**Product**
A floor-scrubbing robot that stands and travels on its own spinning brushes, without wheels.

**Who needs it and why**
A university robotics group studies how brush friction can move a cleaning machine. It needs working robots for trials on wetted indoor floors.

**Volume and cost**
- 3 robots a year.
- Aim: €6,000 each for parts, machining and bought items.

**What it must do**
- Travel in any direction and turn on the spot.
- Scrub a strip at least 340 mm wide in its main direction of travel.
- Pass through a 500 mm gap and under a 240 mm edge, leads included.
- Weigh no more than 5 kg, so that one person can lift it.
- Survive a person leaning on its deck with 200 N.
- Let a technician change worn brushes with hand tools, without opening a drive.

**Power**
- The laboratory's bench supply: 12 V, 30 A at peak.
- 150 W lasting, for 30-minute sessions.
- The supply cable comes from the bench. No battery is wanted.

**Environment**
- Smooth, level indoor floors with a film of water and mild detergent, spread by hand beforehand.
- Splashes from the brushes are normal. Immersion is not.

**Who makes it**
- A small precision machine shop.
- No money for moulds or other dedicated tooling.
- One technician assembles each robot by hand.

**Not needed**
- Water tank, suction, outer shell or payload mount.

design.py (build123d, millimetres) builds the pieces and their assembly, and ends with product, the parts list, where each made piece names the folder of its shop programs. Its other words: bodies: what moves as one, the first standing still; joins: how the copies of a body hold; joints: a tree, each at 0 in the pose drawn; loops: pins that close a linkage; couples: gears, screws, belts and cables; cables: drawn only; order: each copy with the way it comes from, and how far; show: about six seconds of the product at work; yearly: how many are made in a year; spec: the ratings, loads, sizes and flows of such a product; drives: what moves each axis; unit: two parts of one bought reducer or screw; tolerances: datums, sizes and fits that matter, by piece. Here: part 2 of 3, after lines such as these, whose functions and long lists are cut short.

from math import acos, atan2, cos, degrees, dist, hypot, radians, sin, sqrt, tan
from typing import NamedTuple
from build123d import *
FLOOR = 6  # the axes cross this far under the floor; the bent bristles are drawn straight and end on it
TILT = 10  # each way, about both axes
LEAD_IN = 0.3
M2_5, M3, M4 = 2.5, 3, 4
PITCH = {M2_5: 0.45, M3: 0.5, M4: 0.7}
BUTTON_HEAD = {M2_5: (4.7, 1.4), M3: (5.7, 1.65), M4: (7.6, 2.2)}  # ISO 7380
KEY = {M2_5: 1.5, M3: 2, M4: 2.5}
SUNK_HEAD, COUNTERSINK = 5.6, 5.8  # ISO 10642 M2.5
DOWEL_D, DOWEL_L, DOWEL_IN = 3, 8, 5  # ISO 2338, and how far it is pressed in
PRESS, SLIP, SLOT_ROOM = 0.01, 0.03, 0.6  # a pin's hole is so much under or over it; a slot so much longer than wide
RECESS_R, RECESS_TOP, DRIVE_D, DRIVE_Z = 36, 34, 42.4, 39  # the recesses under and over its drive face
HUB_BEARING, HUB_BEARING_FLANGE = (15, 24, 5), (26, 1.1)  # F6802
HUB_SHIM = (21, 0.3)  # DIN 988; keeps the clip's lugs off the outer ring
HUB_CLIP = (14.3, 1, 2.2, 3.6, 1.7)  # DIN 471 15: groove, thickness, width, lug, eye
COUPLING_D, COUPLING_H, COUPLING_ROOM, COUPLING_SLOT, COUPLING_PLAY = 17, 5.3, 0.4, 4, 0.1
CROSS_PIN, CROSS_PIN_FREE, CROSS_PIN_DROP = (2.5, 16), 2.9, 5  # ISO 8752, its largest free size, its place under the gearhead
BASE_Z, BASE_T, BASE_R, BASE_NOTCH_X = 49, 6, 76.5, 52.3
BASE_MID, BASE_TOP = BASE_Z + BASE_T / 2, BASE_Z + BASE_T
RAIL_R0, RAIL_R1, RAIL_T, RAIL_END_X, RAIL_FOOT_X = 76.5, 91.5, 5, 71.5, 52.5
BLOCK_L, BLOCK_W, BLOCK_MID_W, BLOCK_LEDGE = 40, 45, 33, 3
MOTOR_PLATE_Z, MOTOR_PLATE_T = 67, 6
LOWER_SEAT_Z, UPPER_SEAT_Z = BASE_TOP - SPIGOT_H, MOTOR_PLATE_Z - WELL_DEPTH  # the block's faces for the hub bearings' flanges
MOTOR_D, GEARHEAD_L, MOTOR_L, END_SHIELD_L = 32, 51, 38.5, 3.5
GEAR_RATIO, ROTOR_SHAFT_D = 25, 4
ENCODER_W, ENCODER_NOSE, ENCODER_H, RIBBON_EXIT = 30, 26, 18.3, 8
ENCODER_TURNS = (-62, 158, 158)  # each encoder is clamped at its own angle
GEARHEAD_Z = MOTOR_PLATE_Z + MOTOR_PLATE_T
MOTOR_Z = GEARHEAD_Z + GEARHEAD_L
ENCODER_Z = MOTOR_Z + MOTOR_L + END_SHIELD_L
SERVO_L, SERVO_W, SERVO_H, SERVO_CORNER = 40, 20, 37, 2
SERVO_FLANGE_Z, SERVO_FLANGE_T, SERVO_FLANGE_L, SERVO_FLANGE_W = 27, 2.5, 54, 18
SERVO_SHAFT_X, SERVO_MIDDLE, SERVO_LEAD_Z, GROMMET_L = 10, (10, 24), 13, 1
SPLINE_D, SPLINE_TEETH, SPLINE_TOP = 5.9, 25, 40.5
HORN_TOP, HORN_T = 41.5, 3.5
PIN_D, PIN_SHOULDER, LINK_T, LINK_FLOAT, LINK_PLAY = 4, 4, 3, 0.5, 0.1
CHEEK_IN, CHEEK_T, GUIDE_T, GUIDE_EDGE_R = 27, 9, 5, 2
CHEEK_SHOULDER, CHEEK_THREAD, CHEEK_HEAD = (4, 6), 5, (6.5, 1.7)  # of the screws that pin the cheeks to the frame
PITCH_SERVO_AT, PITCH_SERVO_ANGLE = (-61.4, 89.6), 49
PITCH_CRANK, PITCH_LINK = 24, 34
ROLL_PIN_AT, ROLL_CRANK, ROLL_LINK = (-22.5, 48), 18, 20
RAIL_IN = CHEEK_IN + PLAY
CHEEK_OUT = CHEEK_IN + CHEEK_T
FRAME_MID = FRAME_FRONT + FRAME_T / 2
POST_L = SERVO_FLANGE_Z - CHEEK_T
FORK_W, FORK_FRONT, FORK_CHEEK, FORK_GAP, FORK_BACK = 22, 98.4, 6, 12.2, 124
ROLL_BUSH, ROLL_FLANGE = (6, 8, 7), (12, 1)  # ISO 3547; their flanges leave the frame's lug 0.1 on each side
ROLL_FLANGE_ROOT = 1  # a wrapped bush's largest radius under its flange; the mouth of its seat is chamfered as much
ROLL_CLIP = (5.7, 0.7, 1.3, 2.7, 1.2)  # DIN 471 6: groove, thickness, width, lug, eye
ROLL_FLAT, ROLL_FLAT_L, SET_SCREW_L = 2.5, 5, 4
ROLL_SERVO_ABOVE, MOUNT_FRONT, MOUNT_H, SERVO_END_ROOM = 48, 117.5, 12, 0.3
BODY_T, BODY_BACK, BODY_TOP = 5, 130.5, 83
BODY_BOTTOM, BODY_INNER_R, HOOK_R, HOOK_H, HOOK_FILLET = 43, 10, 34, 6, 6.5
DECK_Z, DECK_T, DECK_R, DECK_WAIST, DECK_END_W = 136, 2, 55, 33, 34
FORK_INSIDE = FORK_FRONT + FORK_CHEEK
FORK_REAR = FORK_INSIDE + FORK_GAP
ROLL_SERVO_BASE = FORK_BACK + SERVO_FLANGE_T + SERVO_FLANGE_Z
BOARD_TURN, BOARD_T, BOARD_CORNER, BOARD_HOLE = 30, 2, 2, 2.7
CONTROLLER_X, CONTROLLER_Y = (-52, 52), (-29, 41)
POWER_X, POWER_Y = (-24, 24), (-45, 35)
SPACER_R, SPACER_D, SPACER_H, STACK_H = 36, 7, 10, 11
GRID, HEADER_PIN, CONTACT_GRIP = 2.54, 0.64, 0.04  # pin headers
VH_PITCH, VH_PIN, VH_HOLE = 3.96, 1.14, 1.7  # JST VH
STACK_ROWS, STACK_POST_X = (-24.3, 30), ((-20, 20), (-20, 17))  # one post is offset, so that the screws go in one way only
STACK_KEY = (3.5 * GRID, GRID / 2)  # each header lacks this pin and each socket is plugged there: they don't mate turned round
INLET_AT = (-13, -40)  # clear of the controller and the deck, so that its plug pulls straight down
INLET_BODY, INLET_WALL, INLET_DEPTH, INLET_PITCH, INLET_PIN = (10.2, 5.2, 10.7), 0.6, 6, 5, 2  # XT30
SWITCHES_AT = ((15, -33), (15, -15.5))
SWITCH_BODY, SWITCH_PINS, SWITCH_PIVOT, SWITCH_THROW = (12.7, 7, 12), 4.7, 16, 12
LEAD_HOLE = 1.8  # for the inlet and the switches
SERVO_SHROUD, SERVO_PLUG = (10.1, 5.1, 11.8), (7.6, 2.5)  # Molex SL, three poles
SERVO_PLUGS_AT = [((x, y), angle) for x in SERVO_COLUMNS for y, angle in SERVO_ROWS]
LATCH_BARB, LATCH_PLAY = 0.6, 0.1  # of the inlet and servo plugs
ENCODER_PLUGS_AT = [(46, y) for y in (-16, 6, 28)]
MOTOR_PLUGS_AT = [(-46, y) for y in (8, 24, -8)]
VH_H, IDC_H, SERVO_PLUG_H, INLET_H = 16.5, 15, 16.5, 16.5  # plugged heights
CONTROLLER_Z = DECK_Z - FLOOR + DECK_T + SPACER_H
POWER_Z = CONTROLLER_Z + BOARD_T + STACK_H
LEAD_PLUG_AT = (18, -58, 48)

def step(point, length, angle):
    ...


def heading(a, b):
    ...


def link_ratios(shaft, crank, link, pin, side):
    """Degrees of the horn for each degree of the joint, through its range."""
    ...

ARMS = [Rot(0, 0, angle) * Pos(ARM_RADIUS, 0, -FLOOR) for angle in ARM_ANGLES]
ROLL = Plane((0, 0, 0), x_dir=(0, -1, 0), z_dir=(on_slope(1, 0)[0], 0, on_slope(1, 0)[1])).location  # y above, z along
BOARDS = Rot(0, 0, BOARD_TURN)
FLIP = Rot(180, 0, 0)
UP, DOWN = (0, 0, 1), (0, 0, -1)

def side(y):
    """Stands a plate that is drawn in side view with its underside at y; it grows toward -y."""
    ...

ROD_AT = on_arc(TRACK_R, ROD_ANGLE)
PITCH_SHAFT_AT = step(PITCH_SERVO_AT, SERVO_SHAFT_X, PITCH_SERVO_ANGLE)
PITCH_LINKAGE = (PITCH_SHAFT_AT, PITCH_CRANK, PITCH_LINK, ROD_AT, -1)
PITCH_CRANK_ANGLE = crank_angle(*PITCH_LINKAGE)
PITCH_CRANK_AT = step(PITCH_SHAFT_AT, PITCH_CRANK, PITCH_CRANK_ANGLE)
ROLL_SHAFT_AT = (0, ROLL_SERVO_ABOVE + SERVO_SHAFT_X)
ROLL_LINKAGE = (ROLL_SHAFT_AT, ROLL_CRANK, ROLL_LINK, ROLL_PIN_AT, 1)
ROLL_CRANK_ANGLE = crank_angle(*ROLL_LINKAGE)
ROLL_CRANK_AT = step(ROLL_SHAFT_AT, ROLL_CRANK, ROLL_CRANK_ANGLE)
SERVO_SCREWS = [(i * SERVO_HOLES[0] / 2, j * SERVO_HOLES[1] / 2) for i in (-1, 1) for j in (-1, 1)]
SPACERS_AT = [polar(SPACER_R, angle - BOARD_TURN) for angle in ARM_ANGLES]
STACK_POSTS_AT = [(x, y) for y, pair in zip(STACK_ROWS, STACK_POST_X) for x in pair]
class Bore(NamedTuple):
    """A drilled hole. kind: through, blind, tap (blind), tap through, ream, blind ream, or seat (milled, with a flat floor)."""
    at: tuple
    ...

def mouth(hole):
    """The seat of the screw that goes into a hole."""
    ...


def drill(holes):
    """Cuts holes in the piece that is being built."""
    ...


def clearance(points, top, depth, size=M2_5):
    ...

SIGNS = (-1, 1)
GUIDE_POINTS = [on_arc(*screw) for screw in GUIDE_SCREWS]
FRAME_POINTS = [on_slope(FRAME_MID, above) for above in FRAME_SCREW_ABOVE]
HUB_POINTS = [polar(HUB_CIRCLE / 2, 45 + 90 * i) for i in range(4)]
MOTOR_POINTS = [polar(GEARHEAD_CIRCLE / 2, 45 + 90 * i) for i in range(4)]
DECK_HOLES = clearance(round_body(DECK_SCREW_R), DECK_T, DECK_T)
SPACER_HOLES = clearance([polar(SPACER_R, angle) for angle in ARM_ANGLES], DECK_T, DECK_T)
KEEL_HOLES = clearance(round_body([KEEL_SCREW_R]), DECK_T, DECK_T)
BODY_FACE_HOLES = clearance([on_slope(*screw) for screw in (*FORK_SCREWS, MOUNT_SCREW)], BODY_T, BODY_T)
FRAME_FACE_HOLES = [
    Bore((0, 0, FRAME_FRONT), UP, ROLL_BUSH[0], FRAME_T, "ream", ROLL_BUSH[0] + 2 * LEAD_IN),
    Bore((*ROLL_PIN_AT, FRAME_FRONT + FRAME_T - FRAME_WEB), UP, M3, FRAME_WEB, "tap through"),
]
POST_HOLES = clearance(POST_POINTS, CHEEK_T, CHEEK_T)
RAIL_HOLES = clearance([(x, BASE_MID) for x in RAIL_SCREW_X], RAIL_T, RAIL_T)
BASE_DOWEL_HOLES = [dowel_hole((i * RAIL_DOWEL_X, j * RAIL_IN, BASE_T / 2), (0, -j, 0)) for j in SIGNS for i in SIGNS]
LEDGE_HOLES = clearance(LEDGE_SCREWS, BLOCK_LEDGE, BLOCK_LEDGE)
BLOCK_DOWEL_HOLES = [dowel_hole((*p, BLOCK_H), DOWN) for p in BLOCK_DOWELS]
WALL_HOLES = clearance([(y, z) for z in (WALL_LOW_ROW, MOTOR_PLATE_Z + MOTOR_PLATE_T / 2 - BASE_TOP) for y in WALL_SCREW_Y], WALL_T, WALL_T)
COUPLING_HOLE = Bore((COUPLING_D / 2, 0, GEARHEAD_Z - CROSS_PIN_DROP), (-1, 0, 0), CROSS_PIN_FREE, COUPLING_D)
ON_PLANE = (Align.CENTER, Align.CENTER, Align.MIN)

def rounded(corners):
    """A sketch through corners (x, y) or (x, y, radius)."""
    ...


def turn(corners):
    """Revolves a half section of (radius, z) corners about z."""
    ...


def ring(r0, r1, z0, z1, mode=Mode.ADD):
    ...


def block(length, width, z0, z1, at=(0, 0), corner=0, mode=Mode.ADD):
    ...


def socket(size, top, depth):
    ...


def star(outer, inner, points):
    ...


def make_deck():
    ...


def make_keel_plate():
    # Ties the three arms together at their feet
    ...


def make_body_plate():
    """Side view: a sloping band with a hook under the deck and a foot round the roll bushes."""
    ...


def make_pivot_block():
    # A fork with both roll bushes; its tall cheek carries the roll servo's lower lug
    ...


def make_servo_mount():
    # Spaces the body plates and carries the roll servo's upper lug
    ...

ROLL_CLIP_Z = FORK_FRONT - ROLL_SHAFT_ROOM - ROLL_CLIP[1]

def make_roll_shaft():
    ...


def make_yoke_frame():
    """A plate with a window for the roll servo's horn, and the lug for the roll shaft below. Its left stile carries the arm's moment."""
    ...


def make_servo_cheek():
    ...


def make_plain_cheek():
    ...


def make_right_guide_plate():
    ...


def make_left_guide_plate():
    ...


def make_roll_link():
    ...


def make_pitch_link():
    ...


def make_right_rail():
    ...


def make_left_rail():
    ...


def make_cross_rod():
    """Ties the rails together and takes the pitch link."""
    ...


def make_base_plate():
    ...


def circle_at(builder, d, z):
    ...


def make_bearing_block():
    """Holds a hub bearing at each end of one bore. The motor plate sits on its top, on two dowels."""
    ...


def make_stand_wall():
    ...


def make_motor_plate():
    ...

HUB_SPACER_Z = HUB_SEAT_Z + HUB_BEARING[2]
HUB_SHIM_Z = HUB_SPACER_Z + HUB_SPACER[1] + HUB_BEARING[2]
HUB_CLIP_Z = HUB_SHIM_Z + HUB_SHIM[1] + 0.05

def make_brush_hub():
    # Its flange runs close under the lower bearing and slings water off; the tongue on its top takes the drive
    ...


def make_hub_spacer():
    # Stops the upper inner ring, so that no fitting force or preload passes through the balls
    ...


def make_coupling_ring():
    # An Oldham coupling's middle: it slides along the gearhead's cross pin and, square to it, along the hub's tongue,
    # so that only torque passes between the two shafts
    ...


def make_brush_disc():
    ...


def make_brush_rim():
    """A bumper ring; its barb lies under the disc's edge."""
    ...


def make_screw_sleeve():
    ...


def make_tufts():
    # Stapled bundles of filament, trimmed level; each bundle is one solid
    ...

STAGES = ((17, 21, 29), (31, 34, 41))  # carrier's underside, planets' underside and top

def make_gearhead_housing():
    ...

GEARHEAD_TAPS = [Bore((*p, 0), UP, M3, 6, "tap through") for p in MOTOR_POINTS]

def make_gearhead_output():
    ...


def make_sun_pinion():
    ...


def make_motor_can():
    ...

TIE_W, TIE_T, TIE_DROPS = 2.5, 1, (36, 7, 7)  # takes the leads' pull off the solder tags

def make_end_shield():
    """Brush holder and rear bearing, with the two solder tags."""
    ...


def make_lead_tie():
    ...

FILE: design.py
def make_motor_rotor():
    with BuildPart() as rotor:
        ring(0, ROTOR_SHAFT_D / 2, STAGES[1][1] + 0.5 - GEARHEAD_L, MOTOR_L + END_SHIELD_L + 12)
        ring(0, 12.8, 4.1, MOTOR_L - 7)  # winding
        ring(0, 4.5, MOTOR_L - 7, MOTOR_L - 0.1)  # commutator
    return rotor.part


def make_encoder_housing():
    r = ENCODER_W / 2
    with BuildPart() as housing:
        with BuildSketch():
            Circle(r)
            with Locations((ENCODER_NOSE / 2, 0)):
                Rectangle(ENCODER_NOSE, ENCODER_W)
        extrude(amount=ENCODER_H)
        chamfer(housing.faces().sort_by(Axis.Z)[-1].edges(), 0.8)
        ring(0, r - 2, 2, ENCODER_H - 3, Mode.SUBTRACT)
        ring(0, ROTOR_SHAFT_D / 2 + 1, 0, 2, Mode.SUBTRACT)
        block(28, 20, ENCODER_H - 0.5, ENCODER_H, at=(5, 0), corner=3, mode=Mode.SUBTRACT)  # label field
        for j in SIGNS:
            block(8, 3, ENCODER_H - 3, ENCODER_H, at=(0, j * r), mode=Mode.SUBTRACT)  # the cover's catches
        block(3, 16, 0, RIBBON_EXIT + 1, at=(ENCODER_NOSE, 0), mode=Mode.SUBTRACT)  # the cover's notch for the ribbon
    return housing.part


def make_code_wheel():
    with BuildPart() as wheel:
        ring(ROTOR_SHAFT_D / 2, 4.5, 3, 11)
        ring(ROTOR_SHAFT_D / 2, 12, 10.4, 11)
    return wheel.part


def make_servo_case():
    with BuildPart() as case:
        block(SERVO_L, SERVO_W, 0, SERVO_H - 3, corner=SERVO_CORNER)
        chamfer(case.faces().sort_by(Axis.Z)[0].edges(), 0.5)
        ring(0, 1, 0, 0.3, Mode.SUBTRACT)  # the dimple in its base
        block(SERVO_L, SERVO_W, *SERVO_MIDDLE, mode=Mode.SUBTRACT)
        block(SERVO_L - 4, SERVO_W - 4, *SERVO_MIDDLE)
        block(SERVO_FLANGE_L, SERVO_FLANGE_W, SERVO_FLANGE_Z, SERVO_FLANGE_Z + SERVO_FLANGE_T, corner=SERVO_CORNER)
        with Locations((SERVO_SHAFT_X, 0, SERVO_H - 3)):
            Cylinder(SERVO_W / 2 - 1, 3, align=ON_PLANE)
        with Locations((-1, 0, SERVO_H - 3)):
            Cylinder(6, 2, align=ON_PLANE)
        drill(clearance(SERVO_SCREWS, SERVO_FLANGE_Z + SERVO_FLANGE_T, SERVO_FLANGE_T))
        with Locations((SERVO_SHAFT_X, 0, SERVO_H - 9)):
            Cylinder(SPLINE_D / 2 + 0.08, 9, align=ON_PLANE, mode=Mode.SUBTRACT)
            Cylinder(7.1, 3.2, align=ON_PLANE, mode=Mode.SUBTRACT)
    return case.part


def make_servo_heat_sink():
    """The servo's ribbed aluminium middle case."""
    low, high = SERVO_MIDDLE
    with BuildPart() as sink:
        block(SERVO_L, SERVO_W, low, high, corner=SERVO_CORNER)
        block(SERVO_L - 4, SERVO_W - 4, low, high, mode=Mode.SUBTRACT)
        for z in (low + 1.5, low + 3.5, high - 4.5, high - 2.5):
            for j in SIGNS:
                block(SERVO_L - 2 * SERVO_CORNER, 1.2, z, z + 1, at=(0, j * SERVO_W / 2), mode=Mode.SUBTRACT)
        block(2 * GROMMET_L, 4.6, SERVO_LEAD_Z - 1.5, SERVO_LEAD_Z + 1.5, at=(SERVO_L / 2, 0))
    return sink.part


def spline():
    return star(SPLINE_D / 2, SPLINE_D / 2 - 0.3, SPLINE_TEETH)


SPLINE_TAP = Bore((0, 0, SPLINE_TOP), DOWN, M3, 6.5, "tap through")


def make_servo_output():
    with BuildPart() as output:
        ring(0, 7, SERVO_H - 8.9, SERVO_H - 5.9)  # last gear
        ring(0, SPLINE_D / 2 + 0.05, SERVO_H - 6, SERVO_H + 0.3)
        extrude(Pos(0, 0, SERVO_H) * spline(), SPLINE_TOP - SERVO_H)
        drill([SPLINE_TAP])
    return output.part


def horn_tap(crank):
    return Bore((crank, 0, HORN_TOP), DOWN, M3, HORN_T, "tap through")


def horn(crank):
    with BuildPart() as arm:
        extrude(Pos(0, 0, HORN_TOP) * rounded([(0, -4.5), (crank + 3.3, -3.3, 3.1), (crank + 3.3, 3.3, 3.1), (0, 4.5)]), -HORN_T)
        ring(0, 4.8, SERVO_H + 0.5, HORN_TOP)
        extrude(Pos(0, 0, SERVO_H) * spline(), SPLINE_TOP - SERVO_H, mode=Mode.SUBTRACT)
        drill([horn_tap(crank), *clearance([(0, 0)], HORN_TOP, HORN_TOP - SPLINE_TOP, M3)])
    return arm.part


def make_roll_horn():
    return horn(ROLL_CRANK)


def make_pitch_horn():
    return horn(PITCH_CRANK)


# ---------------------------------------------------------------- bought: bearings and fasteners
def make_hub_bearing_inner():
    top = HUB_BEARING_FLANGE[1]
    with BuildPart() as race:
        ring(HUB_BEARING[0] / 2, 8.95, top - HUB_BEARING[2], top)
    return race.part


def make_hub_bearing_outer():
    """With its seals. The flange's seating face lies on z = 0."""
    r, flange, top = HUB_BEARING[1] / 2, HUB_BEARING_FLANGE[0] / 2, HUB_BEARING_FLANGE[1]
    end, lip, land = top - HUB_BEARING[2], 9, 10.8
    with BuildPart() as race:
        turn([(lip, end + 0.3), (land, end + 0.3), (land, end), (r, end), (r, 0), (flange, 0), (flange, top), (land, top),
              (land, top - 0.3), (lip, top - 0.3)])
    return race.part


def make_roll_bush():
    """As it sits in its seat. The flange's seating face lies on z = 0."""
    bore, r, flange, top = (ROLL_BUSH[0] + SLIP) / 2, (ROLL_BUSH[1] + 2 * PRESS) / 2, ROLL_FLANGE[0] / 2, ROLL_FLANGE[1]
    end = top - ROLL_BUSH[2]
    with BuildPart() as bush:
        turn([(bore + 0.2, end), (r - LEAD_IN, end), (r, end + 2 * LEAD_IN), (r, 0, ROLL_FLANGE_ROOT), (flange, 0), (flange, top),
              (bore, top, 0.8), (bore, end + 0.2)])
    return bush.part


def circlip(groove, thickness, width, lug, eye):
    r = groove / 2
    with BuildPart() as clip:
        with BuildSketch():
            Circle(r + lug)
            with Locations((r, 0)):
                Rectangle(groove, 2 * lug, mode=Mode.INTERSECT)
            Circle(r + width)
            Circle(r, mode=Mode.SUBTRACT)
            with Locations((groove, 0)):
                Rectangle(2 * groove, 0.6, mode=Mode.SUBTRACT)
            with Locations(*((r + lug / 2 - 0.2, j * (lug / 2 + 0.15)) for j in SIGNS)):
                Circle(eye / 2, mode=Mode.SUBTRACT)
        extrude(amount=thickness)
    return clip.part


def make_hub_circlip():
    return circlip(*HUB_CLIP)


def make_roll_circlip():
    return circlip(*ROLL_CLIP)


def make_hub_shim():
    with BuildPart() as shim:
        ring(HUB_BEARING[0] / 2 + 0.05, HUB_SHIM[0] / 2, 0, HUB_SHIM[1])
    return shim.part


def make_dowel():
    r = DOWEL_D / 2
    with BuildPart() as pin:
        turn([(0, 0), (r - LEAD_IN, 0), (r, LEAD_IN), (r, DOWEL_L - LEAD_IN), (r - LEAD_IN, DOWEL_L), (0, DOWEL_L)])
    return pin.part


def make_cross_pin():
    r, length, wall = CROSS_PIN[0] / 2 + PRESS, CROSS_PIN[1], 0.5
    with BuildPart() as pin:
        turn([(r - wall, 0), (r - 0.2, 0), (r, wall), (r, length - wall), (r - 0.2, length), (r - wall, length)])
        block(2 * r, 0.3, 0, length, at=(r, 0), mode=Mode.SUBTRACT)
    return pin.part


def shank(d, length):
    tip = 0.12 * d
    return [(0, -length), (d / 2 - tip, -length), (d / 2, tip - length)]


def button_head(d, h):
    r = d / 2
    return [(r, 0), (r, 0.15 * h), (0.9 * r, 0.45 * h), (0.7 * r, 0.77 * h), (0.42 * r, h), (0, h)]


def make_button_screw(d, length):
    head_h = BUTTON_HEAD[d][1]
    with BuildPart() as screw:
        turn(shank(d, length) + [(d / 2, 0)] + button_head(*BUTTON_HEAD[d]))
        socket(KEY[d], head_h, 0.65 * head_h)
    return screw.part


def make_cheek_screw():
    """Its shoulder is the cheek's dowel. It bottoms in the frame just after the head has met the cheek: the acetal is only nipped."""
    r, length = (CHEEK_SHOULDER[0] - SLIP) / 2, CHEEK_SHOULDER[1]
    with BuildPart() as screw:
        turn(shank(M3, length + CHEEK_THREAD) + [(M3 / 2, -length), (r, -length), (r, 0)] + button_head(*CHEEK_HEAD))
        socket(KEY[M3], CHEEK_HEAD[1], 1.4)
    return screw.part


def make_rod_screw():
    with BuildPart() as screw:
        turn(shank(M2_5, 10) + [(M2_5 / 2, (M2_5 - SUNK_HEAD) / 2), (SUNK_HEAD / 2, 0), (0, 0)])
        socket(KEY[M2_5], 0, 1.1)
    return screw.part


def make_set_screw():
    with BuildPart() as screw:
        turn(shank(M3, SET_SCREW_L) + [(M3 / 2, 0), (0, 0)])
        socket(1.5, 0, 1.2)
    return screw.part


def make_link_pin():
    """A shoulder screw; the shoulder's end lies on z = 0."""
    r = (PIN_D - LINK_PLAY / 2) / 2
    with BuildPart() as screw:
        turn(shank(M3, HORN_T - 0.2) + [(M3 / 2, 0), (r, 0), (r, PIN_SHOULDER), (3.25, PIN_SHOULDER),
                                        (3.25, PIN_SHOULDER + 2), (0, PIN_SHOULDER + 2)])
        socket(KEY[M3], PIN_SHOULDER + 2, 1.4)
    return screw.part


def through_thread(length):
    return Bore((0, 0, length), DOWN, M2_5, length, "tap through")


def hex_spacer(length):
    with BuildPart() as spacer:
        with BuildSketch():
            RegularPolygon(2.5, 6, major_radius=False)
        extrude(amount=length)
        drill([through_thread(length)])
    return spacer.part


def make_servo_post():
    return hex_spacer(POST_L)


def make_stack_post():
    return hex_spacer(STACK_H)


def make_deck_spacer():
    with BuildPart() as spacer:
        ring(M2_5 / 2, SPACER_D / 2, 0, SPACER_H)
        chamfer(circle_at(spacer, SPACER_D, 0) + circle_at(spacer, SPACER_D, SPACER_H), 0.5)
    return spacer.part


# ---------------------------------------------------------------- boards and what is plugged on them
def bare_board(xs, ys, holes):
    """holes: places by diameter, for screws and for the heavy leads."""
    with BuildPart() as board:
        block(xs[1] - xs[0], ys[1] - ys[0], 0, BOARD_T, at=(sum(xs) / 2, sum(ys) / 2), corner=BOARD_CORNER)
        drill([Bore((*p, BOARD_T), DOWN, d, BOARD_T) for d, places in holes.items() for p in places])
    return board.part


def make_controller_board():
    leads = [step(at, j * VH_PITCH / 2, 90) for at in MOTOR_PLUGS_AT for j in SIGNS]
    return bare_board(CONTROLLER_X, CONTROLLER_Y, {BOARD_HOLE: SPACERS_AT + STACK_POSTS_AT, VH_HOLE: leads})


def make_power_board():
    leads = [step(INLET_AT, j * INLET_PITCH / 2, 0) for j in SIGNS]
    leads += [step(at, i * SWITCH_PINS, 0) for at in SWITCHES_AT for i in (-1, 0, 1)]
    return bare_board(POWER_X, POWER_Y, {BOARD_HOLE: STACK_POSTS_AT, LEAD_HOLE: leads})


def pins(pitch, columns, rows, size, z0, z1, mode=Mode.ADD, without=None):
    with BuildSketch(Plane.XY.offset(z0), mode=Mode.PRIVATE) as field:
        with GridLocations(pitch, pitch, columns, rows):
            Rectangle(size, size)
        if without:
            with Locations(without):
                Rectangle(pitch, pitch, mode=Mode.SUBTRACT)
    extrude(field.sketch, z1 - z0, mode=mode)


def make_stack_socket():
    with BuildPart() as strip:
        block(10 * GRID, 2 * GRID, 0, STACK_H - 2.5)
        pins(GRID, 10, 2, HEADER_PIN, 2, STACK_H, Mode.SUBTRACT, without=STACK_KEY)
    return strip.part


def make_stack_header():
    with BuildPart() as strip:
        block(10 * GRID, 2 * GRID, 0, 2.4)
        pins(GRID, 10, 2, HEADER_PIN, 0, 8.4, without=(STACK_KEY[0], -STACK_KEY[1]))  # it hangs upside down
    return strip.part


def latch(width, corners):
    """A part of a latch on a plug's or header's -y side: its side view, as (distance from the middle, z)."""
    extrude(Plane.YZ * rounded([(-out, z) for out, z in corners]), width / 2, both=True)


SERVO_FLOOR, SERVO_CATCH, SERVO_LATCH = 2.5, 9.5, (3, 2.5, 3)  # the latch's width, inside and outside


def make_servo_header():
    """A shroud. The channel for the plug's latch keys it, and the barb catches in its window."""
    (length, width, top), (arm, _, outside), hood, room = SERVO_SHROUD, SERVO_LATCH, 1.5, 0.3
    with BuildPart() as shroud:
        block(length, width, 0, top)
        block(SERVO_PLUG[0], hood, 0, top, at=(0, -(width + hood) / 2))
        block(SERVO_PLUG[0] + room, SERVO_PLUG[1] + room, SERVO_FLOOR, top, mode=Mode.SUBTRACT)
        block(arm + room, outside + LATCH_PLAY, SERVO_FLOOR, top, at=(0, -(outside + LATCH_PLAY) / 2), mode=Mode.SUBTRACT)
        block(arm + room, width, SERVO_CATCH - 2, SERVO_CATCH + LATCH_PLAY, at=(0, -width / 2), mode=Mode.SUBTRACT)
        pins(GRID, 3, 1, HEADER_PIN, 0, 8.5)
    return shroud.part


def make_servo_plug():
    (arm, inside, outside), root, tip = SERVO_LATCH, SERVO_FLOOR + 1, SERVO_PLUG_H - 1.5
    with BuildPart() as plug:
        block(*SERVO_PLUG, SERVO_FLOOR, SERVO_PLUG_H)
        latch(arm, [(0, SERVO_FLOOR), (inside, SERVO_FLOOR), (outside, root), (outside, SERVO_CATCH - 1.8),
                    (outside + LATCH_BARB, SERVO_CATCH - 0.3), (outside + LATCH_BARB, SERVO_CATCH), (outside, SERVO_CATCH),
                    (outside, tip), (inside, tip), (inside, root), (0, root)])
        pins(GRID, 3, 1, HEADER_PIN - CONTACT_GRIP, SERVO_FLOOR, 9, Mode.SUBTRACT)
    return plug.part


def make_power_header():
    with BuildPart() as wafer:
        block(7.9, 6.8, 0, 3.2, at=(0, 0.6))
        block(5.4, 1.2, 0, 9.4, at=(0, -3.4))  # the lock's wall keys the plug
        pins(VH_PITCH, 2, 1, VH_PIN, 0, 10.9)
    return wafer.part


def make_power_plug():
    with BuildPart() as plug:
        block(7.9, 6.6, 3.2, VH_H, at=(0, 0.6), corner=0.5)
        block(4, 2, 9.6, VH_H - 1, at=(0, -3.6))  # latch
        pins(VH_PITCH, 2, 1, VH_PIN - CONTACT_GRIP, 3.2, 11.4, Mode.SUBTRACT)
    return plug.part


def inlet_section(less):
    """Its two bevelled corners, at the minus pole, key the plug."""
    x, y, key = INLET_BODY[0] / 2 - less, INLET_BODY[1] / 2 - less, 1.2 - less / 2
    return rounded([(x, -y), (x, y), (key - x, y), (-x, y - key), (-x, key - y), (key - x, -y)])


def bullets(d, z0, z1, mode=Mode.ADD):
    with Locations((0, 0, z0)), GridLocations(INLET_PITCH, 0, 2, 1):
        Cylinder(d / 2, z1 - z0, align=ON_PLANE, mode=mode)


INLET_FLOOR, INLET_SIDE = INLET_BODY[2] - INLET_DEPTH, INLET_BODY[1] / 2
INLET_CATCH, INLET_LATCH = 4, (4, 1)  # the height of the header's barb; the latch's width and thickness


def make_inlet_header():
    with BuildPart() as shroud:
        extrude(inlet_section(0), INLET_BODY[2])
        extrude(Pos(0, 0, INLET_FLOOR) * inlet_section(INLET_WALL), INLET_DEPTH, mode=Mode.SUBTRACT)
        bullets(INLET_PIN, INLET_FLOOR, INLET_BODY[2] - 0.5)
        latch(INLET_LATCH[0], [(INLET_SIDE, INLET_CATCH), (INLET_SIDE + LATCH_BARB, INLET_CATCH),
                               (INLET_SIDE + LATCH_BARB, INLET_CATCH + 0.5), (INLET_SIDE, INLET_CATCH + 2.2)])
    return shroud.part


def make_inlet_plug():
    """Its latch takes the lead's pull. A thumb on the latch's tail rocks the hook off the header's barb."""
    (width, thickness), web, hook = INLET_LATCH, INLET_BODY[2] + 0.3, INLET_CATCH - LATCH_PLAY
    nose, inside, tail = INLET_SIDE + LATCH_PLAY, INLET_SIDE + LATCH_BARB + LATCH_PLAY, INLET_H - 2
    with BuildPart() as plug:
        extrude(Pos(0, 0, INLET_FLOOR) * inlet_section(INLET_WALL + 0.1), INLET_DEPTH + 1)
        extrude(Pos(0, 0, INLET_H) * inlet_section(0), INLET_BODY[2] + 0.2 - INLET_H)
        extrude(Pos(0, 0, INLET_H) * inlet_section(-0.6), -1.5)  # grip lip
        latch(width, [(INLET_SIDE, web), (inside, web), (inside, hook), (nose, hook), (nose, hook - 0.6), (inside, hook - 1.8),
                      (inside + thickness, hook - 1.8), (inside + thickness, tail), (inside, tail), (inside, web + thickness),
                      (INLET_SIDE, web + thickness)])
        bullets(INLET_PIN - CONTACT_GRIP, INLET_FLOOR, INLET_BODY[2], Mode.SUBTRACT)
    return plug.part


def make_encoder_header():
    with BuildPart() as shroud:
        block(8.9, 20.3, 0, 9)
        block(6.4, 17.8, 2.5, 9, mode=Mode.SUBTRACT)
        block(2, 4.5, 2.5, 9, at=(-4, 0), mode=Mode.SUBTRACT)  # keyway
        pins(GRID, 2, 5, HEADER_PIN, 0, 8.5)
    return shroud.part


def make_ribbon_plug():
    with BuildPart() as plug:
        block(6, 17.3, 2.5, IDC_H)
        block(1, 3.8, 2.5, 9, at=(-3.5, 0))  # key
        pins(GRID, 2, 5, HEADER_PIN - CONTACT_GRIP, 2.5, 9, Mode.SUBTRACT)
    return plug.part


def make_lead_plug():
    """The supply lead's free two-pole plug; the wires enter at z = 0."""
    with BuildPart() as plug:
        block(8.5, 5.5, -9, 0, corner=0.5)
        block(10.5, 6.5, -18, -9, corner=0.5)
        block(4, 2, -16, -7, at=(0, -3.6))
        bullets(INLET_PIN, -18, -11, Mode.SUBTRACT)
    return plug.part


def make_switch_body():
    with BuildPart() as body:
        block(*SWITCH_BODY[:2], 0, SWITCH_BODY[2], corner=0.5)
    return body.part


def make_switch_bush():
    top = SWITCH_BODY[2]
    with BuildPart() as bush:
        block(*SWITCH_BODY[:2], top, top + 1, corner=0.5)
        ring(0, 3, top, SWITCH_PIVOT + 2)
        ring(0, 1.6, SWITCH_PIVOT, SWITCH_PIVOT + 2, Mode.SUBTRACT)
        with Locations((0, 0, SWITCH_PIVOT)):
            Sphere(2.05, mode=Mode.SUBTRACT)
    return bush.part


def make_switch_lever():
    with BuildPart() as lever:
        Sphere(2)
        turn([(0, 0), (1, 0), (1.1, 3), (1.5, 10, 1.3), (0, 10)])
    return lever.part


# ---------------------------------------------------------------- where the pieces of one arm lie
RIGHT, LEFT = side(-CHEEK_IN), side(CHEEK_IN)  # the servo cheek is on the right, seen from the body
RIGHT_RAIL, LEFT_RAIL = side(-RAIL_IN), side(RAIL_IN)
BODY_PLATES = [side(-FORK_W / 2), side(FORK_W / 2 + BODY_T)]
WALLS = [Rot(0, 0, a) * Pos(BLOCK_L / 2, 0, BASE_TOP) * Plane.YZ.location for a in (0, 180)]
PITCH_SERVO = side(-CHEEK_OUT) * Pos(*PITCH_SERVO_AT) * Rot(0, 0, PITCH_SERVO_ANGLE) * FLIP
PITCH_HORN = side(-CHEEK_OUT) * Pos(*PITCH_SHAFT_AT) * Rot(0, 0, PITCH_CRANK_ANGLE) * FLIP
PITCH_BAR = side(HORN_TOP + LINK_FLOAT - CHEEK_OUT) * Pos(*PITCH_CRANK_AT) * Rot(0, 0, heading(PITCH_CRANK_AT, ROD_AT)) * FLIP
ROLL_SERVO = ROLL * Pos(0, ROLL_SERVO_ABOVE, ROLL_SERVO_BASE) * Rot(0, 0, 90) * FLIP
ROLL_HORN = ROLL * Pos(*ROLL_SHAFT_AT, ROLL_SERVO_BASE) * Rot(0, 0, ROLL_CRANK_ANGLE) * FLIP
ROLL_BAR = ROLL * Pos(*ROLL_CRANK_AT, ROLL_SERVO_BASE - HORN_TOP - LINK_FLOAT) * Rot(0, 0, heading(ROLL_CRANK_AT, ROLL_PIN_AT)) * FLIP
ROLL_SEATS = [ROLL * Pos(0, 0, FORK_REAR) * FLIP, ROLL * Pos(0, 0, FORK_INSIDE)]
HUB_SEATS = [Pos(0, 0, HUB_SHIM_Z - HUB_BEARING_FLANGE[1]), Pos(0, 0, LOWER_SEAT_Z) * FLIP]


def both_sides(points, y):
    """Screws that go in from the right, then from the left, their heads at y from the middle."""
    return [side(j * y) * Pos(*p) * (FLIP if j > 0 else Location()) for j in SIGNS for p in points]


def flat(holes):
    return [hole.at[:2] for hole in holes]


IN_ARM = {
    "Body plate": BODY_PLATES,
    "Body screw": both_sides(flat(BODY_FACE_HOLES), FORK_W / 2 + BODY_T),
    "Pivot block": [ROLL],
    "Servo mount": [ROLL],
    "Roll bush": ROLL_SEATS,
    "Roll shaft": [ROLL],
    "Roll circlip": [ROLL * Pos(0, 0, ROLL_CLIP_Z)],
    "Set screw, thread lock": [ROLL * Pos(0, -ROLL_FLAT - SET_SCREW_L, FRAME_MID) * Rot(90, 0, 0)],
    "Servo case": [ROLL_SERVO, PITCH_SERVO],
    "Servo heat sink": [ROLL_SERVO, PITCH_SERVO],
    "Servo output": [ROLL_HORN, PITCH_HORN],
    "Servo screw": [ROLL_SERVO * Pos(*p, SERVO_FLANGE_Z) * FLIP for p in SERVO_SCREWS]
    + [PITCH_SERVO * Pos(*p, SERVO_FLANGE_Z + SERVO_FLANGE_T) for p in SERVO_SCREWS],
    "Servo post": [PITCH_SERVO * Pos(*p, CHEEK_T) for p in SERVO_SCREWS],
    "Roll horn": [ROLL_HORN],
    "Pitch horn": [PITCH_HORN],
    "Horn screw, thread lock": [place * Pos(0, 0, HORN_TOP) for place in (ROLL_HORN, PITCH_HORN)],
    "Roll link": [ROLL_BAR],
    "Pitch link": [PITCH_BAR],
    "Link pin, thread lock": [ROLL_HORN * Pos(ROLL_CRANK, 0, HORN_TOP), ROLL * mouth(FRAME_FACE_HOLES[1]),
                              PITCH_HORN * Pos(PITCH_CRANK, 0, HORN_TOP)],
    "Yoke frame": [ROLL],
    "Servo cheek": [RIGHT],
    "Plain cheek": [LEFT],
    "Right guide plate": [RIGHT],
    "Left guide plate": [LEFT],
    "Guide screw": both_sides(GUIDE_POINTS, CHEEK_OUT) + [RIGHT * mouth(hole) for hole in POST_HOLES],
    "Cheek screw, thread lock": both_sides(FRAME_POINTS, CHEEK_OUT),
    "Right rail": [RIGHT_RAIL],
    "Left rail": [LEFT_RAIL],
    "Rail screw, thread lock": both_sides(flat(RAIL_HOLES), RAIL_IN + RAIL_T),
    "Cross rod": [side(0) * Pos(*ROD_AT)],
    "Rod screw, thread lock": both_sides([ROD_AT], RAIL_IN + RAIL_T - (COUNTERSINK - SUNK_HEAD) / 2),
    "Base plate": [Pos(0, 0, BASE_Z)],
    "Bearing block": [Pos(0, 0, BASE_TOP)],
    "Dowel": [Pos(0, 0, z) * mouth(hole) * Pos(0, 0, -DOWEL_IN)
              for z, holes in ((BASE_Z, BASE_DOWEL_HOLES), (BASE_TOP, BLOCK_DOWEL_HOLES)) for hole in holes],
    "Stand screw, thread lock": [Pos(0, 0, BASE_TOP) * mouth(hole) for hole in LEDGE_HOLES]
    + [wall * mouth(hole) for wall in WALLS for hole in WALL_HOLES],
    "Stand wall": WALLS,
    "Motor plate": [Pos(0, 0, MOTOR_PLATE_Z)],
    "Motor screw, thread lock": [Pos(*p, MOTOR_PLATE_Z) * FLIP for p in MOTOR_POINTS],
    "Gearhead housing": [Pos(0, 0, GEARHEAD_Z)],
    "Gearhead output": [Pos(0, 0, GEARHEAD_Z)],
    "Sun pinion": [Pos(0, 0, GEARHEAD_Z)],
    "Motor can": [Pos(0, 0, MOTOR_Z)],
    "Motor rotor": [Pos(0, 0, MOTOR_Z)],
    "Code wheel": [Pos(0, 0, ENCODER_Z)],
    "Hub bearing outer ring": HUB_SEATS,
    "Hub bearing inner ring": HUB_SEATS,
    "Hub spacer": [Pos(0, 0, HUB_SPACER_Z)],
    "Hub shim": [Pos(0, 0, HUB_SHIM_Z)],
    "Hub circlip": [Pos(0, 0, HUB_CLIP_Z)],
    "Coupling ring": [Location()],
    "Cross pin": [mouth(COUPLING_HOLE) * Pos(0, 0, -(COUPLING_D + CROSS_PIN[1]) / 2)],
    "Brush hub": [Location()],
    "Brush disc": [Location()],
    "Brush rim": [Location()],
    "Bristle tufts": [Location()],
    "Screw sleeve": [Pos(*p, RECESS_TOP) for p in HUB_POINTS],
    "Brush screw, thread lock": [Pos(*p, RECESS_TOP) * FLIP for p in HUB_POINTS],
}
ENCODERS = [arm * Pos(0, 0, ENCODER_Z) * Rot(0, 0, angle) for arm, angle in zip(ARMS, ENCODER_TURNS)]
END_SHIELDS = [place * Pos(0, 0, -END_SHIELD_L) for place in ENCODERS]
TIES = [place * Pos(0, 0, -drop) for place, drop in zip(END_SHIELDS, TIE_DROPS)]
DECK, KEEL = Pos(0, 0, DECK_Z - FLOOR), Pos(0, 0, BODY_BOTTOM - FLOOR) * FLIP

CONTROLLER, POWER = BOARDS * Pos(0, 0, CONTROLLER_Z), BOARDS * Pos(0, 0, POWER_Z)
SHORT_SCREWS = {  # M2.5 x 6
    "keel": [KEEL * mouth(hole) for hole in KEEL_HOLES],
    "deck": [DECK * mouth(hole) for hole in DECK_HOLES],
    "under deck": [DECK * Pos(*p) * FLIP for p in flat(SPACER_HOLES)],
    "under controller": [CONTROLLER * Pos(*p) * FLIP for p in STACK_POSTS_AT],
    "controller": [CONTROLLER * Pos(*p, BOARD_T) for p in SPACERS_AT],
    "power": [POWER * Pos(*p, BOARD_T) for p in STACK_POSTS_AT],
}
VH_PLACES = [CONTROLLER * Pos(*p, BOARD_T) * Rot(0, 0, -90) for p in MOTOR_PLUGS_AT]
INLET = POWER * Pos(*INLET_AT) * Rot(0, 180, 0)
IDC_PLACES = [CONTROLLER * Pos(*p, BOARD_T) for p in ENCODER_PLUGS_AT]
SERVO_PLACES = [POWER * Pos(*p, BOARD_T) * Rot(0, 0, angle) for p, angle in SERVO_PLUGS_AT]
SWITCH_PLACES = [POWER * Pos(*p, BOARD_T) for p in SWITCHES_AT]
LEVER_PLACES = [place * Pos(0, 0, SWITCH_PIVOT) * Rot(0, -SWITCH_THROW, 0) for place in SWITCH_PLACES]
LEAD_PLUG = Pos(*LEAD_PLUG_AT) * Rot(0, 15, 0)


def at_all(places, piece):
    return [place * piece for place in places]


def in_arms(name, piece):
    return at_all([arm * place for arm in ARMS for place in IN_ARM[name]], piece)


if __name__ == "__main__":
    assembly = Compound(children=[
        DECK * make_deck(),  # Deck-1
        KEEL * make_keel_plate(),  # Keel plate-1
        *in_arms("Body plate", make_body_plate()),  # Body plate
        *in_arms("Pivot block", make_pivot_block()),  # Pivot block
        *in_arms("Servo mount", make_servo_mount()),  # Servo mount
        *in_arms("Roll shaft", make_roll_shaft()),  # Roll shaft
        *in_arms("Yoke frame", make_yoke_frame()),  # Yoke frame
        *in_arms("Servo cheek", make_servo_cheek()),  # Servo cheek
        *in_arms("Plain cheek", make_plain_cheek()),  # Plain cheek
        *in_arms("Right guide plate", make_right_guide_plate()),  # Right guide plate
        *in_arms("Left guide plate", make_left_guide_plate()),  # Left guide plate
        *in_arms("Roll link", make_roll_link()),  # Roll link
        *in_arms("Pitch link", make_pitch_link()),  # Pitch link
        *in_arms("Right rail", make_right_rail()),  # Right rail
        *in_arms("Left rail", make_left_rail()),  # Left rail
        *in_arms("Cross rod", make_cross_rod()),  # Cross rod
        *in_arms("Base plate", make_base_plate()),  # Base plate
        *in_arms("Bearing block", make_bearing_block()),  # Bearing block
        *in_arms("Stand wall", make_stand_wall()),  # Stand wall
        *in_arms("Motor plate", make_motor_plate()),  # Motor plate
        *in_arms("Brush hub", make_brush_hub()),  # Brush hub
        *in_arms("Hub spacer", make_hub_spacer()),  # Hub spacer
        *in_arms("Coupling ring", make_coupling_ring()),  # Coupling ring
        CONTROLLER * make_controller_board(),  # Controller board-1
        POWER * make_power_board(),  # Power board-1
        *in_arms("Brush disc", make_brush_disc()),  # Brush disc
        *in_arms("Brush rim", make_brush_rim()),  # Brush rim
        *in_arms("Bristle tufts", make_tufts()),  # Bristle tufts
        *in_arms("Gearhead housing", make_gearhead_housing()),  # Gearhead housing
        *in_arms("Gearhead output", make_gearhead_output()),  # Gearhead output
        *in_arms("Sun pinion", make_sun_pinion()),  # Sun pinion
        *in_arms("Motor can", make_motor_can()),  # Motor can
        *in_arms("Motor rotor", make_motor_rotor()),  # Motor rotor
        *at_all(END_SHIELDS, make_end_shield()),  # Motor end shield
        *at_all(TIES, make_lead_tie()),  # Lead tie
        *at_all(ENCODERS, make_encoder_housing()),  # Encoder housing
        *in_arms("Code wheel", make_code_wheel()),  # Code wheel
        *in_arms("Servo case", make_servo_case()),  # Servo case
        *in_arms("Servo heat sink", make_servo_heat_sink()),  # Servo heat sink
        *in_arms("Servo output", make_servo_output()),  # Servo output
        *in_arms("Roll horn", make_roll_horn()),  # Roll horn
        *in_arms("Pitch horn", make_pitch_horn()),  # Pitch horn
        *in_arms("Roll bush", make_roll_bush()),  # Roll bush
        *in_arms("Hub bearing outer ring", make_hub_bearing_outer()),  # Hub bearing outer ring
        *in_arms("Hub bearing inner ring", make_hub_bearing_inner()),  # Hub bearing inner ring
        *in_arms("Hub shim", make_hub_shim()),  # Hub shim
        *in_arms("Dowel", make_dowel()),  # Dowel
        *in_arms("Cross pin", make_cross_pin()),  # Cross pin
        *in_arms("Roll circlip", make_roll_circlip()),  # Roll circlip
        *in_arms("Hub circlip", make_hub_circlip()),  # Hub circlip
        *in_arms("Servo post", make_servo_post()),  # Servo post
        *in_arms("Screw sleeve", make_screw_sleeve()),  # Screw sleeve
        *in_arms("Link pin, thread lock", make_link_pin()),  # Link pin, thread lock
        *in_arms("Set screw, thread lock", make_set_screw()),  # Set screw, thread lock
        *in_arms("Body screw", make_button_screw(M2_5, 10)),  # Body screw
        *in_arms("Cheek screw, thread lock", make_cheek_screw()),  # Cheek screw, thread lock
        *in_arms("Rail screw, thread lock", make_button_screw(M2_5, 10)),  # Rail screw, thread lock
        *in_arms("Guide screw", make_button_screw(M2_5, 14)),  # Guide screw
        *in_arms("Servo screw", make_button_screw(M2_5, 8)),  # Servo screw
        *in_arms("Stand screw, thread lock", make_button_screw(M2_5, 8)),  # Stand screw, thread lock
        *in_arms("Rod screw, thread lock", make_rod_screw()),  # Rod screw, thread lock
        *in_arms("Horn screw, thread lock", make_button_screw(M3, 6)),  # Horn screw, thread lock
        *in_arms("Motor screw, thread lock", make_button_screw(M3, 10)),  # Motor screw, thread lock
        *in_arms("Brush screw, thread lock", make_button_screw(M4, 10)),  # Brush screw, thread lock
        *at_all(sum(SHORT_SCREWS.values(), []), make_button_screw(M2_5, 6)),  # Deck screw
        *at_all([DECK * Pos(*hole.at) for hole in SPACER_HOLES], make_deck_spacer()),  # Deck spacer
        *at_all([CONTROLLER * Pos(*p, BOARD_T) for p in STACK_POSTS_AT], make_stack_post()),  # Stack post
        *at_all([CONTROLLER * Pos(0, y, BOARD_T) for y in STACK_ROWS], make_stack_socket()),  # Stack socket
        *at_all([POWER * Pos(0, y) * FLIP for y in STACK_ROWS], make_stack_header()),  # Stack header
        *at_all(VH_PLACES, make_power_header()),  # Power header
        *at_all(VH_PLACES, make_power_plug()),  # Power plug
        INLET * make_inlet_header(),  # Inlet header-1
        INLET * make_inlet_plug(),  # Inlet plug-1
        *at_all(IDC_PLACES, make_encoder_header()),  # Encoder header
        *at_all(IDC_PLACES, make_ribbon_plug()),  # Ribbon plug
        *at_all(SERVO_PLACES, make_servo_header()),  # Servo header
        *at_all(SERVO_PLACES, make_servo_plug()),  # Servo plug
        *at_all(SWITCH_PLACES, make_switch_body()),  # Switch body
        *at_all(SWITCH_PLACES, make_switch_bush()),  # Switch bush
        *at_all(LEVER_PLACES, make_switch_lever()),  # Switch lever
        LEAD_PLUG * make_lead_plug(),  # Supply plug-1
    ])


# ---------------------------------------------------------------- the product
ALUMINIUM, SHEET, STAINLESS, ACETAL = "aluminium 6061-T6", "aluminium 5052-H32", "stainless steel 303", "acetal (POM)"
HARD_ALUMINIUM = "aluminium 7075-T6"  # the yoke frame's narrow lug bears a hand that leans on the robot
BRONZE = "phosphor bronze"
BRIGHT, WHITE, BLACK, NAVY = "aluminium", "#ecebe6 plastic", "#1d1d20 plastic", "#26246e plastic"
GEARMOTOR = ("brushed DC motor 32 x 42, 12 V 2.3 A, 40 mN m, suppressed, "
             "with planetary gearbox 25:1, cross-drilled shaft, and optical encoder HEDL-5540, 500 lines")
SERVO = "standard high-voltage digital servo 40 x 20 x 37, steel gears, ball bearings, potentiometer, 12 V 2.5 A, 3.9 N m"
BRUSH = "disc brush 150, 0.25 nylon fill, bore 22, four sleeved holes on 32"
HUB_BALL_BEARING = "flanged ball bearing F6802-2RS, 15 x 24 x 5, stainless"
TOGGLE = "miniature toggle switch SPDT, 5 A"
SERVO_RATED, SERVO_STALL, SERVO_SPEED = 1.3, 3.9, 400  # N m, degrees a second
ROLL_EFFICIENCY, PITCH_EFFICIENCY = 0.9, 0.5  # what the friction of the bushes, and of the arc slider under load, leaves of it
SPIN_RATED, SPIN_PEAK, SPIN_SPEED = 0.8, 1.2, 960  # 2.3 A and 3.5 A through a gearhead of 80%; the motor at 4000 rpm
RANGE = [-TILT, TILT]


def made(material, finish):
    return {"material": material, "finish": finish}


def bought(name, finish, material, grams, taps=(), **more):
    threads = [{"male": False, "d": t.d, "pitch": PITCH[t.d], "from": t.at, "to": tuple(Vector(t.at) + Vector(t.along) * t.depth)}
               for t in taps]
    return {"bought": name, "finish": finish, "material": material, "grams": grams, **({"threads": threads} if taps else {}), **more}


def screw(name):
    """Screws are of grade A2-70: splashes would rust blackened steel."""
    return {"bought": name, "finish": "stainless steel"}


def m3_stud(start, end):
    return [{"male": True, "d": M3, "pitch": PITCH[M3], "from": [0, 0, start], "to": [0, 0, end]}]


MADE = {
    "Deck": made(SHEET, BRIGHT), "Keel plate": made(SHEET, BRIGHT), "Body plate": made(ALUMINIUM, BRIGHT),
    "Pivot block": made(ALUMINIUM, BRIGHT), "Servo mount": made(ALUMINIUM, BRIGHT), "Roll shaft": made(STAINLESS, "stainless steel"),
    "Yoke frame": made(HARD_ALUMINIUM, BRIGHT), "Servo cheek": made(ACETAL, WHITE), "Plain cheek": made(ACETAL, WHITE),
    "Right guide plate": made(ACETAL, WHITE), "Left guide plate": made(ACETAL, WHITE),
    "Roll link": made(ACETAL, BLACK), "Pitch link": made(ACETAL, BLACK),
    "Right rail": made(ALUMINIUM, BRIGHT), "Left rail": made(ALUMINIUM, BRIGHT), "Cross rod": made(STAINLESS, "stainless steel"),
    "Base plate": made(ALUMINIUM, BRIGHT), "Bearing block": made(ALUMINIUM, BRIGHT), "Stand wall": made(ALUMINIUM, BRIGHT),
    "Motor plate": made(ALUMINIUM, BRIGHT), "Brush hub": made(ALUMINIUM, BRIGHT), "Hub spacer": made(ALUMINIUM, BRIGHT),
    "Coupling ring": made(BRONZE, "bronze"), "Controller board": made("FR4", "green"), "Power board": made("FR4", "green"),
}
PIECES = {
    **{name: {"folder": name.lower().replace(" ", "_"), **piece} for name, piece in MADE.items()},
    "Brush disc": bought(BRUSH, "#2b2b2d plastic", "PP", 120),
    "Brush rim": bought(BRUSH, "#dcd04a plastic", "PP", 13),
    "Bristle tufts": bought(BRUSH, "#a2a4a6 plastic", "nylon bristle", 45),
    "Screw sleeve": bought(BRUSH, "stainless steel", "stainless steel", 0.5),
    "Gearhead housing": bought(GEARMOTOR, "#141416 paint", "steel", 130, GEARHEAD_TAPS),
    "Gearhead output": bought(GEARMOTOR, "steel", "steel", 62),
    "Sun pinion": bought(GEARMOTOR, "steel", "steel", 1.2),
    "Motor can": bought(GEARMOTOR, "#141416 paint", "steel", 125),
    "Motor end shield": bought(GEARMOTOR, BRIGHT, "aluminium", 10),
    "Motor rotor": bought(GEARMOTOR, "copper", "copper", 40),
    "Encoder housing": bought(GEARMOTOR, BLACK, "PC", 14),
    "Code wheel": bought(GEARMOTOR, BRIGHT, "aluminium", 3),
    "Servo case": bought(SERVO, "#1f2128 plastic", "PA6-GF30", 52),
    "Servo heat sink": bought(SERVO, "#66708c paint", "aluminium", 10),
    "Servo output": bought(SERVO, "steel", "steel", 6, [SPLINE_TAP]),
    "Roll horn": bought("aluminium horn 25T, 18 mm", BRIGHT, "aluminium", 2, [horn_tap(ROLL_CRANK)]),
    "Pitch horn": bought("aluminium horn 25T, 24 mm", BRIGHT, "aluminium", 3, [horn_tap(PITCH_CRANK)]),
    "Roll bush": bought("flanged plain bush 6 x 8 x 7, PTFE-lined bronze", "bronze", "bronze", 1.7),
    "Hub bearing outer ring": bought(HUB_BALL_BEARING, "steel", "stainless steel", 5.5),
    "Hub bearing inner ring": bought(HUB_BALL_BEARING, "steel", "stainless steel", 2.5),
    "Hub shim": bought("shim DIN 988 15 x 21 x 0.3", "stainless steel", "stainless steel", 0.4),
    "Roll circlip": bought("circlip DIN 471 6 x 0.7", "stainless steel", "stainless spring steel", 0.1, flexible=True),
    "Hub circlip": bought("circlip DIN 471 15 x 1", "stainless steel", "stainless spring steel", 0.7, flexible=True),
    "Lead tie": bought("cable tie 2.5 x 140", BLACK, "PA6", 0.4, flexible=True),
    "Servo post": bought("hexagon spacer M2.5 x 18", BRIGHT, "aluminium", 0.8, [through_thread(POST_L)]),
    "Stack post": bought("hexagon spacer M2.5 x 11", BRIGHT, "aluminium", 0.5, [through_thread(STACK_H)]),
    "Deck spacer": bought("round spacer M2.5 x 10, black anodised", "#1d1d20 paint", "aluminium", 0.9, [through_thread(SPACER_H)]),
    "Link pin, thread lock": bought("shoulder screw 4 x 4, M3", "stainless steel", "stainless steel", 1, threads=m3_stud(0, 0.2 - HORN_T)),
    "Cheek screw, thread lock": bought("button head shoulder screw 4 x 6, M3, shoulder's length within 0.02",
                                       "stainless steel", "stainless steel", 1.1,
                                       threads=m3_stud(-CHEEK_SHOULDER[1], -CHEEK_SHOULDER[1] - CHEEK_THREAD)),
    "Dowel": screw("ISO2338 3x8"),
    "Cross pin": bought("slotted spring pin ISO 8752 2.5 x 16", "stainless steel", "stainless spring steel", 0.4),
    "Set screw, thread lock": screw("ISO4026 M3x4"),
    "Body screw": screw("ISO7380 M2.5x10"), "Rail screw, thread lock": screw("ISO7380 M2.5x10"),
    "Guide screw": screw("ISO7380 M2.5x14"), "Servo screw": screw("ISO7380 M2.5x8"),
    "Stand screw, thread lock": screw("ISO7380 M2.5x8"),
    "Deck screw": screw("ISO7380 M2.5x6"), "Horn screw, thread lock": screw("ISO7380 M3x6"),
    "Motor screw, thread lock": screw("ISO7380 M3x10"),
    "Brush screw, thread lock": screw("ISO7380 M4x10"),
    "Rod screw, thread lock": screw("ISO10642 M2.5x10"),
    "Stack socket": bought("socket strip 2 x 10, 2.54, with a keying plug in one way", BLACK, "PBT", 1.5),
    "Stack header": bought("pin header 2 x 10, 2.54, one pin left out", BLACK, "PBT", 1),
    "Power header": bought("JST B2P-VH header, 10 A", WHITE, "PA6", 0.6),
    "Power plug": bought("JST VHR-2N plug, 10 A", WHITE, "PA6", 0.9),
    "Inlet header": bought("XT30 upright header with catch, 30 A peak, 15 A lasting", WHITE, "PA6", 1),
    "Inlet plug": bought("XT30 plug with latch, 30 A peak, 15 A lasting", WHITE, "PA6", 1),
    "Encoder header": bought("box header 2 x 5, 2.54", BLACK, "PBT", 1.5),
    "Ribbon plug": bought("IDC plug 2 x 5, keyed", BLACK, "PBT", 1.8),
    "Servo header": bought("Molex SL shrouded header 1 x 3, 2.54, keyed, 3 A", NAVY, "PBT", 0.6),
    "Servo plug": bought("Molex SL plug 1 x 3, 2.54, with latch, 3 A", NAVY, "PBT", 0.5),  # crimped to the servo's lead
    "Switch body": bought(TOGGLE, "#e2c81e plastic", "PBT", 2.5),
    "Switch bush": bought(TOGGLE, "chrome", "brass", 1.5),
    "Switch lever": bought(TOGGLE, "chrome", "brass", 0.6),
    "Supply plug": bought("two-pole supply plug with 2 mm bullet contacts and latch, 30 A peak, 15 A lasting", WHITE, "PA6", 2),
}
SET_SCREW, LINK_PIN = "Set screw, thread lock", "Link pin, thread lock"


def names(piece, numbers):
    return [f"{piece}-{n + 1}" for n in numbers]


def of(k, piece, *which):
    """The copies of a piece in arm k: all, or those at these places of its list."""
    count = len(IN_ARM.get(piece, [None]))
    return names(piece, [k * count + i for i in which or range(count)])


def one(k, piece, i=0):
    return of(k, piece, i)[0]


def every(k, *pieces):
    return [copy for piece in pieces for copy in of(k, piece)]


def short_screws(where):
    first = sum(len(places) for _, places in list(SHORT_SCREWS.items())[:list(SHORT_SCREWS).index(where)])
    return names("Deck screw", range(first, first + len(SHORT_SCREWS[where])))


def point(place, *at):
    return [round(c, 3) for c in (place * Pos(*at)).position]


def way(place, *along):
    return [round(c, 5) for c in (place * Pos(*along)).position - place.position]


def arm_bodies(k):
    return {
        f"yoke {k + 1}": every(k, "Yoke frame", "Roll shaft", SET_SCREW, "Roll circlip", "Servo cheek", "Plain cheek",
                               "Right guide plate", "Left guide plate", "Guide screw", "Cheek screw, thread lock", "Servo post")
        + of(k, LINK_PIN, 1) + of(k, "Servo case", 1) + of(k, "Servo heat sink", 1) + of(k, "Servo screw", 4, 5, 6, 7),
        f"cradle {k + 1}": every(k, "Base plate", "Right rail", "Left rail", "Rail screw, thread lock", "Cross rod",
                                 "Rod screw, thread lock", "Bearing block", "Stand screw, thread lock", "Stand wall", "Motor plate",
                                 "Motor screw, thread lock", "Gearhead housing", "Motor can", "Motor end shield", "Lead tie",
                                 "Encoder housing", "Hub bearing outer ring", "Dowel"),
        f"brush {k + 1}": every(k, "Brush hub", "Brush disc", "Brush rim", "Bristle tufts", "Screw sleeve", "Brush screw, thread lock",
                                "Hub bearing inner ring", "Hub spacer", "Hub shim", "Hub circlip", "Coupling ring", "Cross pin",
                                "Gearhead output"),
        f"rotor {k + 1}": every(k, "Motor rotor", "Sun pinion", "Code wheel"),
        f"roll horn {k + 1}": [one(k, "Servo output", 0), one(k, "Roll horn"), one(k, "Horn screw, thread lock", 0), one(k, LINK_PIN, 0)],
        f"pitch horn {k + 1}": [one(k, "Servo output", 1), one(k, "Pitch horn"), one(k, "Horn screw, thread lock", 1), one(k, LINK_PIN, 2)],
        f"roll link {k + 1}": of(k, "Roll link"),
        f"pitch link {k + 1}": of(k, "Pitch link"),
    }


def arm_joints(k):
    def hinge(name, on, moves, place, along=UP, **more):
        return {"name": f"{name} {k + 1}", "type": "hinge", "on": on if on == "frame" else f"{on} {k + 1}", "moves": f"{moves} {k + 1}",
                "at": point(ARMS[k] * place, 0, 0, 0), "axis": way(ARMS[k] * place, *along), **more}

    return [
        hinge("roll", "frame", "yoke", ROLL * Pos(0, 0, FRAME_MID), range=RANGE),
        hinge("pitch", "yoke", "cradle", Location(), (0, 1, 0), range=RANGE),  # no pin: the rails slide round this axis
        hinge("spin", "cradle", "brush", HUB_SEATS[0]),
        hinge("rotor", "cradle", "rotor", Pos(0, 0, MOTOR_Z)),
        hinge("roll horn", "frame", "roll horn", ROLL_HORN * Pos(0, 0, SERVO_H)),
        hinge("roll link", "roll horn", "roll link", ROLL_BAR * Pos(0, 0, LINK_T / 2)),
        hinge("pitch horn", "yoke", "pitch horn", PITCH_HORN * Pos(0, 0, SERVO_H)),
        hinge("pitch link", "pitch horn", "pitch link", PITCH_BAR * Pos(0, 0, LINK_T / 2)),
    ]


def arm_loops(k):
    return [{"between": [f"{name} link {k + 1}", f"{body} {k + 1}"], "at": point(ARMS[k] * bar, length, 0, LINK_T / 2),
             "axis": way(ARMS[k] * bar, *UP)}
            for name, body, bar, length in (("roll", "yoke", ROLL_BAR, ROLL_LINK), ("pitch", "cradle", PITCH_BAR, PITCH_LINK))]


def arm_drives(k):
    """A linkage's ratio changes with the tilt: torque is given where it is lowest, speed where it is highest."""
    servos = [{"joint": f"{name} {k + 1}", "by": [one(k, "Servo case", i), one(k, "Servo output", i)],
               "rated": round(SERVO_RATED * min(ratios) * share, 2), "peak": round(SERVO_STALL * min(ratios) * share, 2),
               "speed": round(SERVO_SPEED / max(ratios))}
              for i, (name, ratios, share) in enumerate((("roll", link_ratios(*ROLL_LINKAGE), ROLL_EFFICIENCY),
                                                         ("pitch", link_ratios(*PITCH_LINKAGE), PITCH_EFFICIENCY)))]
    return servos + [{"joint": f"spin {k + 1}", "by": [one(k, "Motor can"), one(k, "Motor rotor")],
                      "rated": SPIN_RATED, "peak": SPIN_PEAK, "speed": SPIN_SPEED}]


def arm_joins(k):
    """The hub bearings' outer rings slide in, up to their flanges."""
    pairs = [
        ("Roll circlip", "Roll shaft", "snap"), ("Hub circlip", "Brush hub", "snap"), ("Lead tie", "Motor can", "tie"),
        ("Roll bush", "Pivot block", "press"), ("Cross pin", "Gearhead output", "press"),
    ]
    dowelled = ["Base plate"] * len(BASE_DOWEL_HOLES) + ["Bearing block"] * len(BLOCK_DOWEL_HOLES)
    return ([[copy, one(k, b), how] for a, b, how in pairs for copy in of(k, a)]
            + [[copy, one(k, "Brush hub"), how] for copy, how in zip(of(k, "Hub bearing inner ring"), ("glue", "press"))]
            + [[copy, one(k, piece), "press"] for copy, piece in zip(of(k, "Dowel"), dowelled)])


def put(copies, direction=None, travel=30):
    copies = [copies] if isinstance(copies, str) else copies
    return {"put": copies, "from": direction, "travel": travel} if direction else {"put": copies}
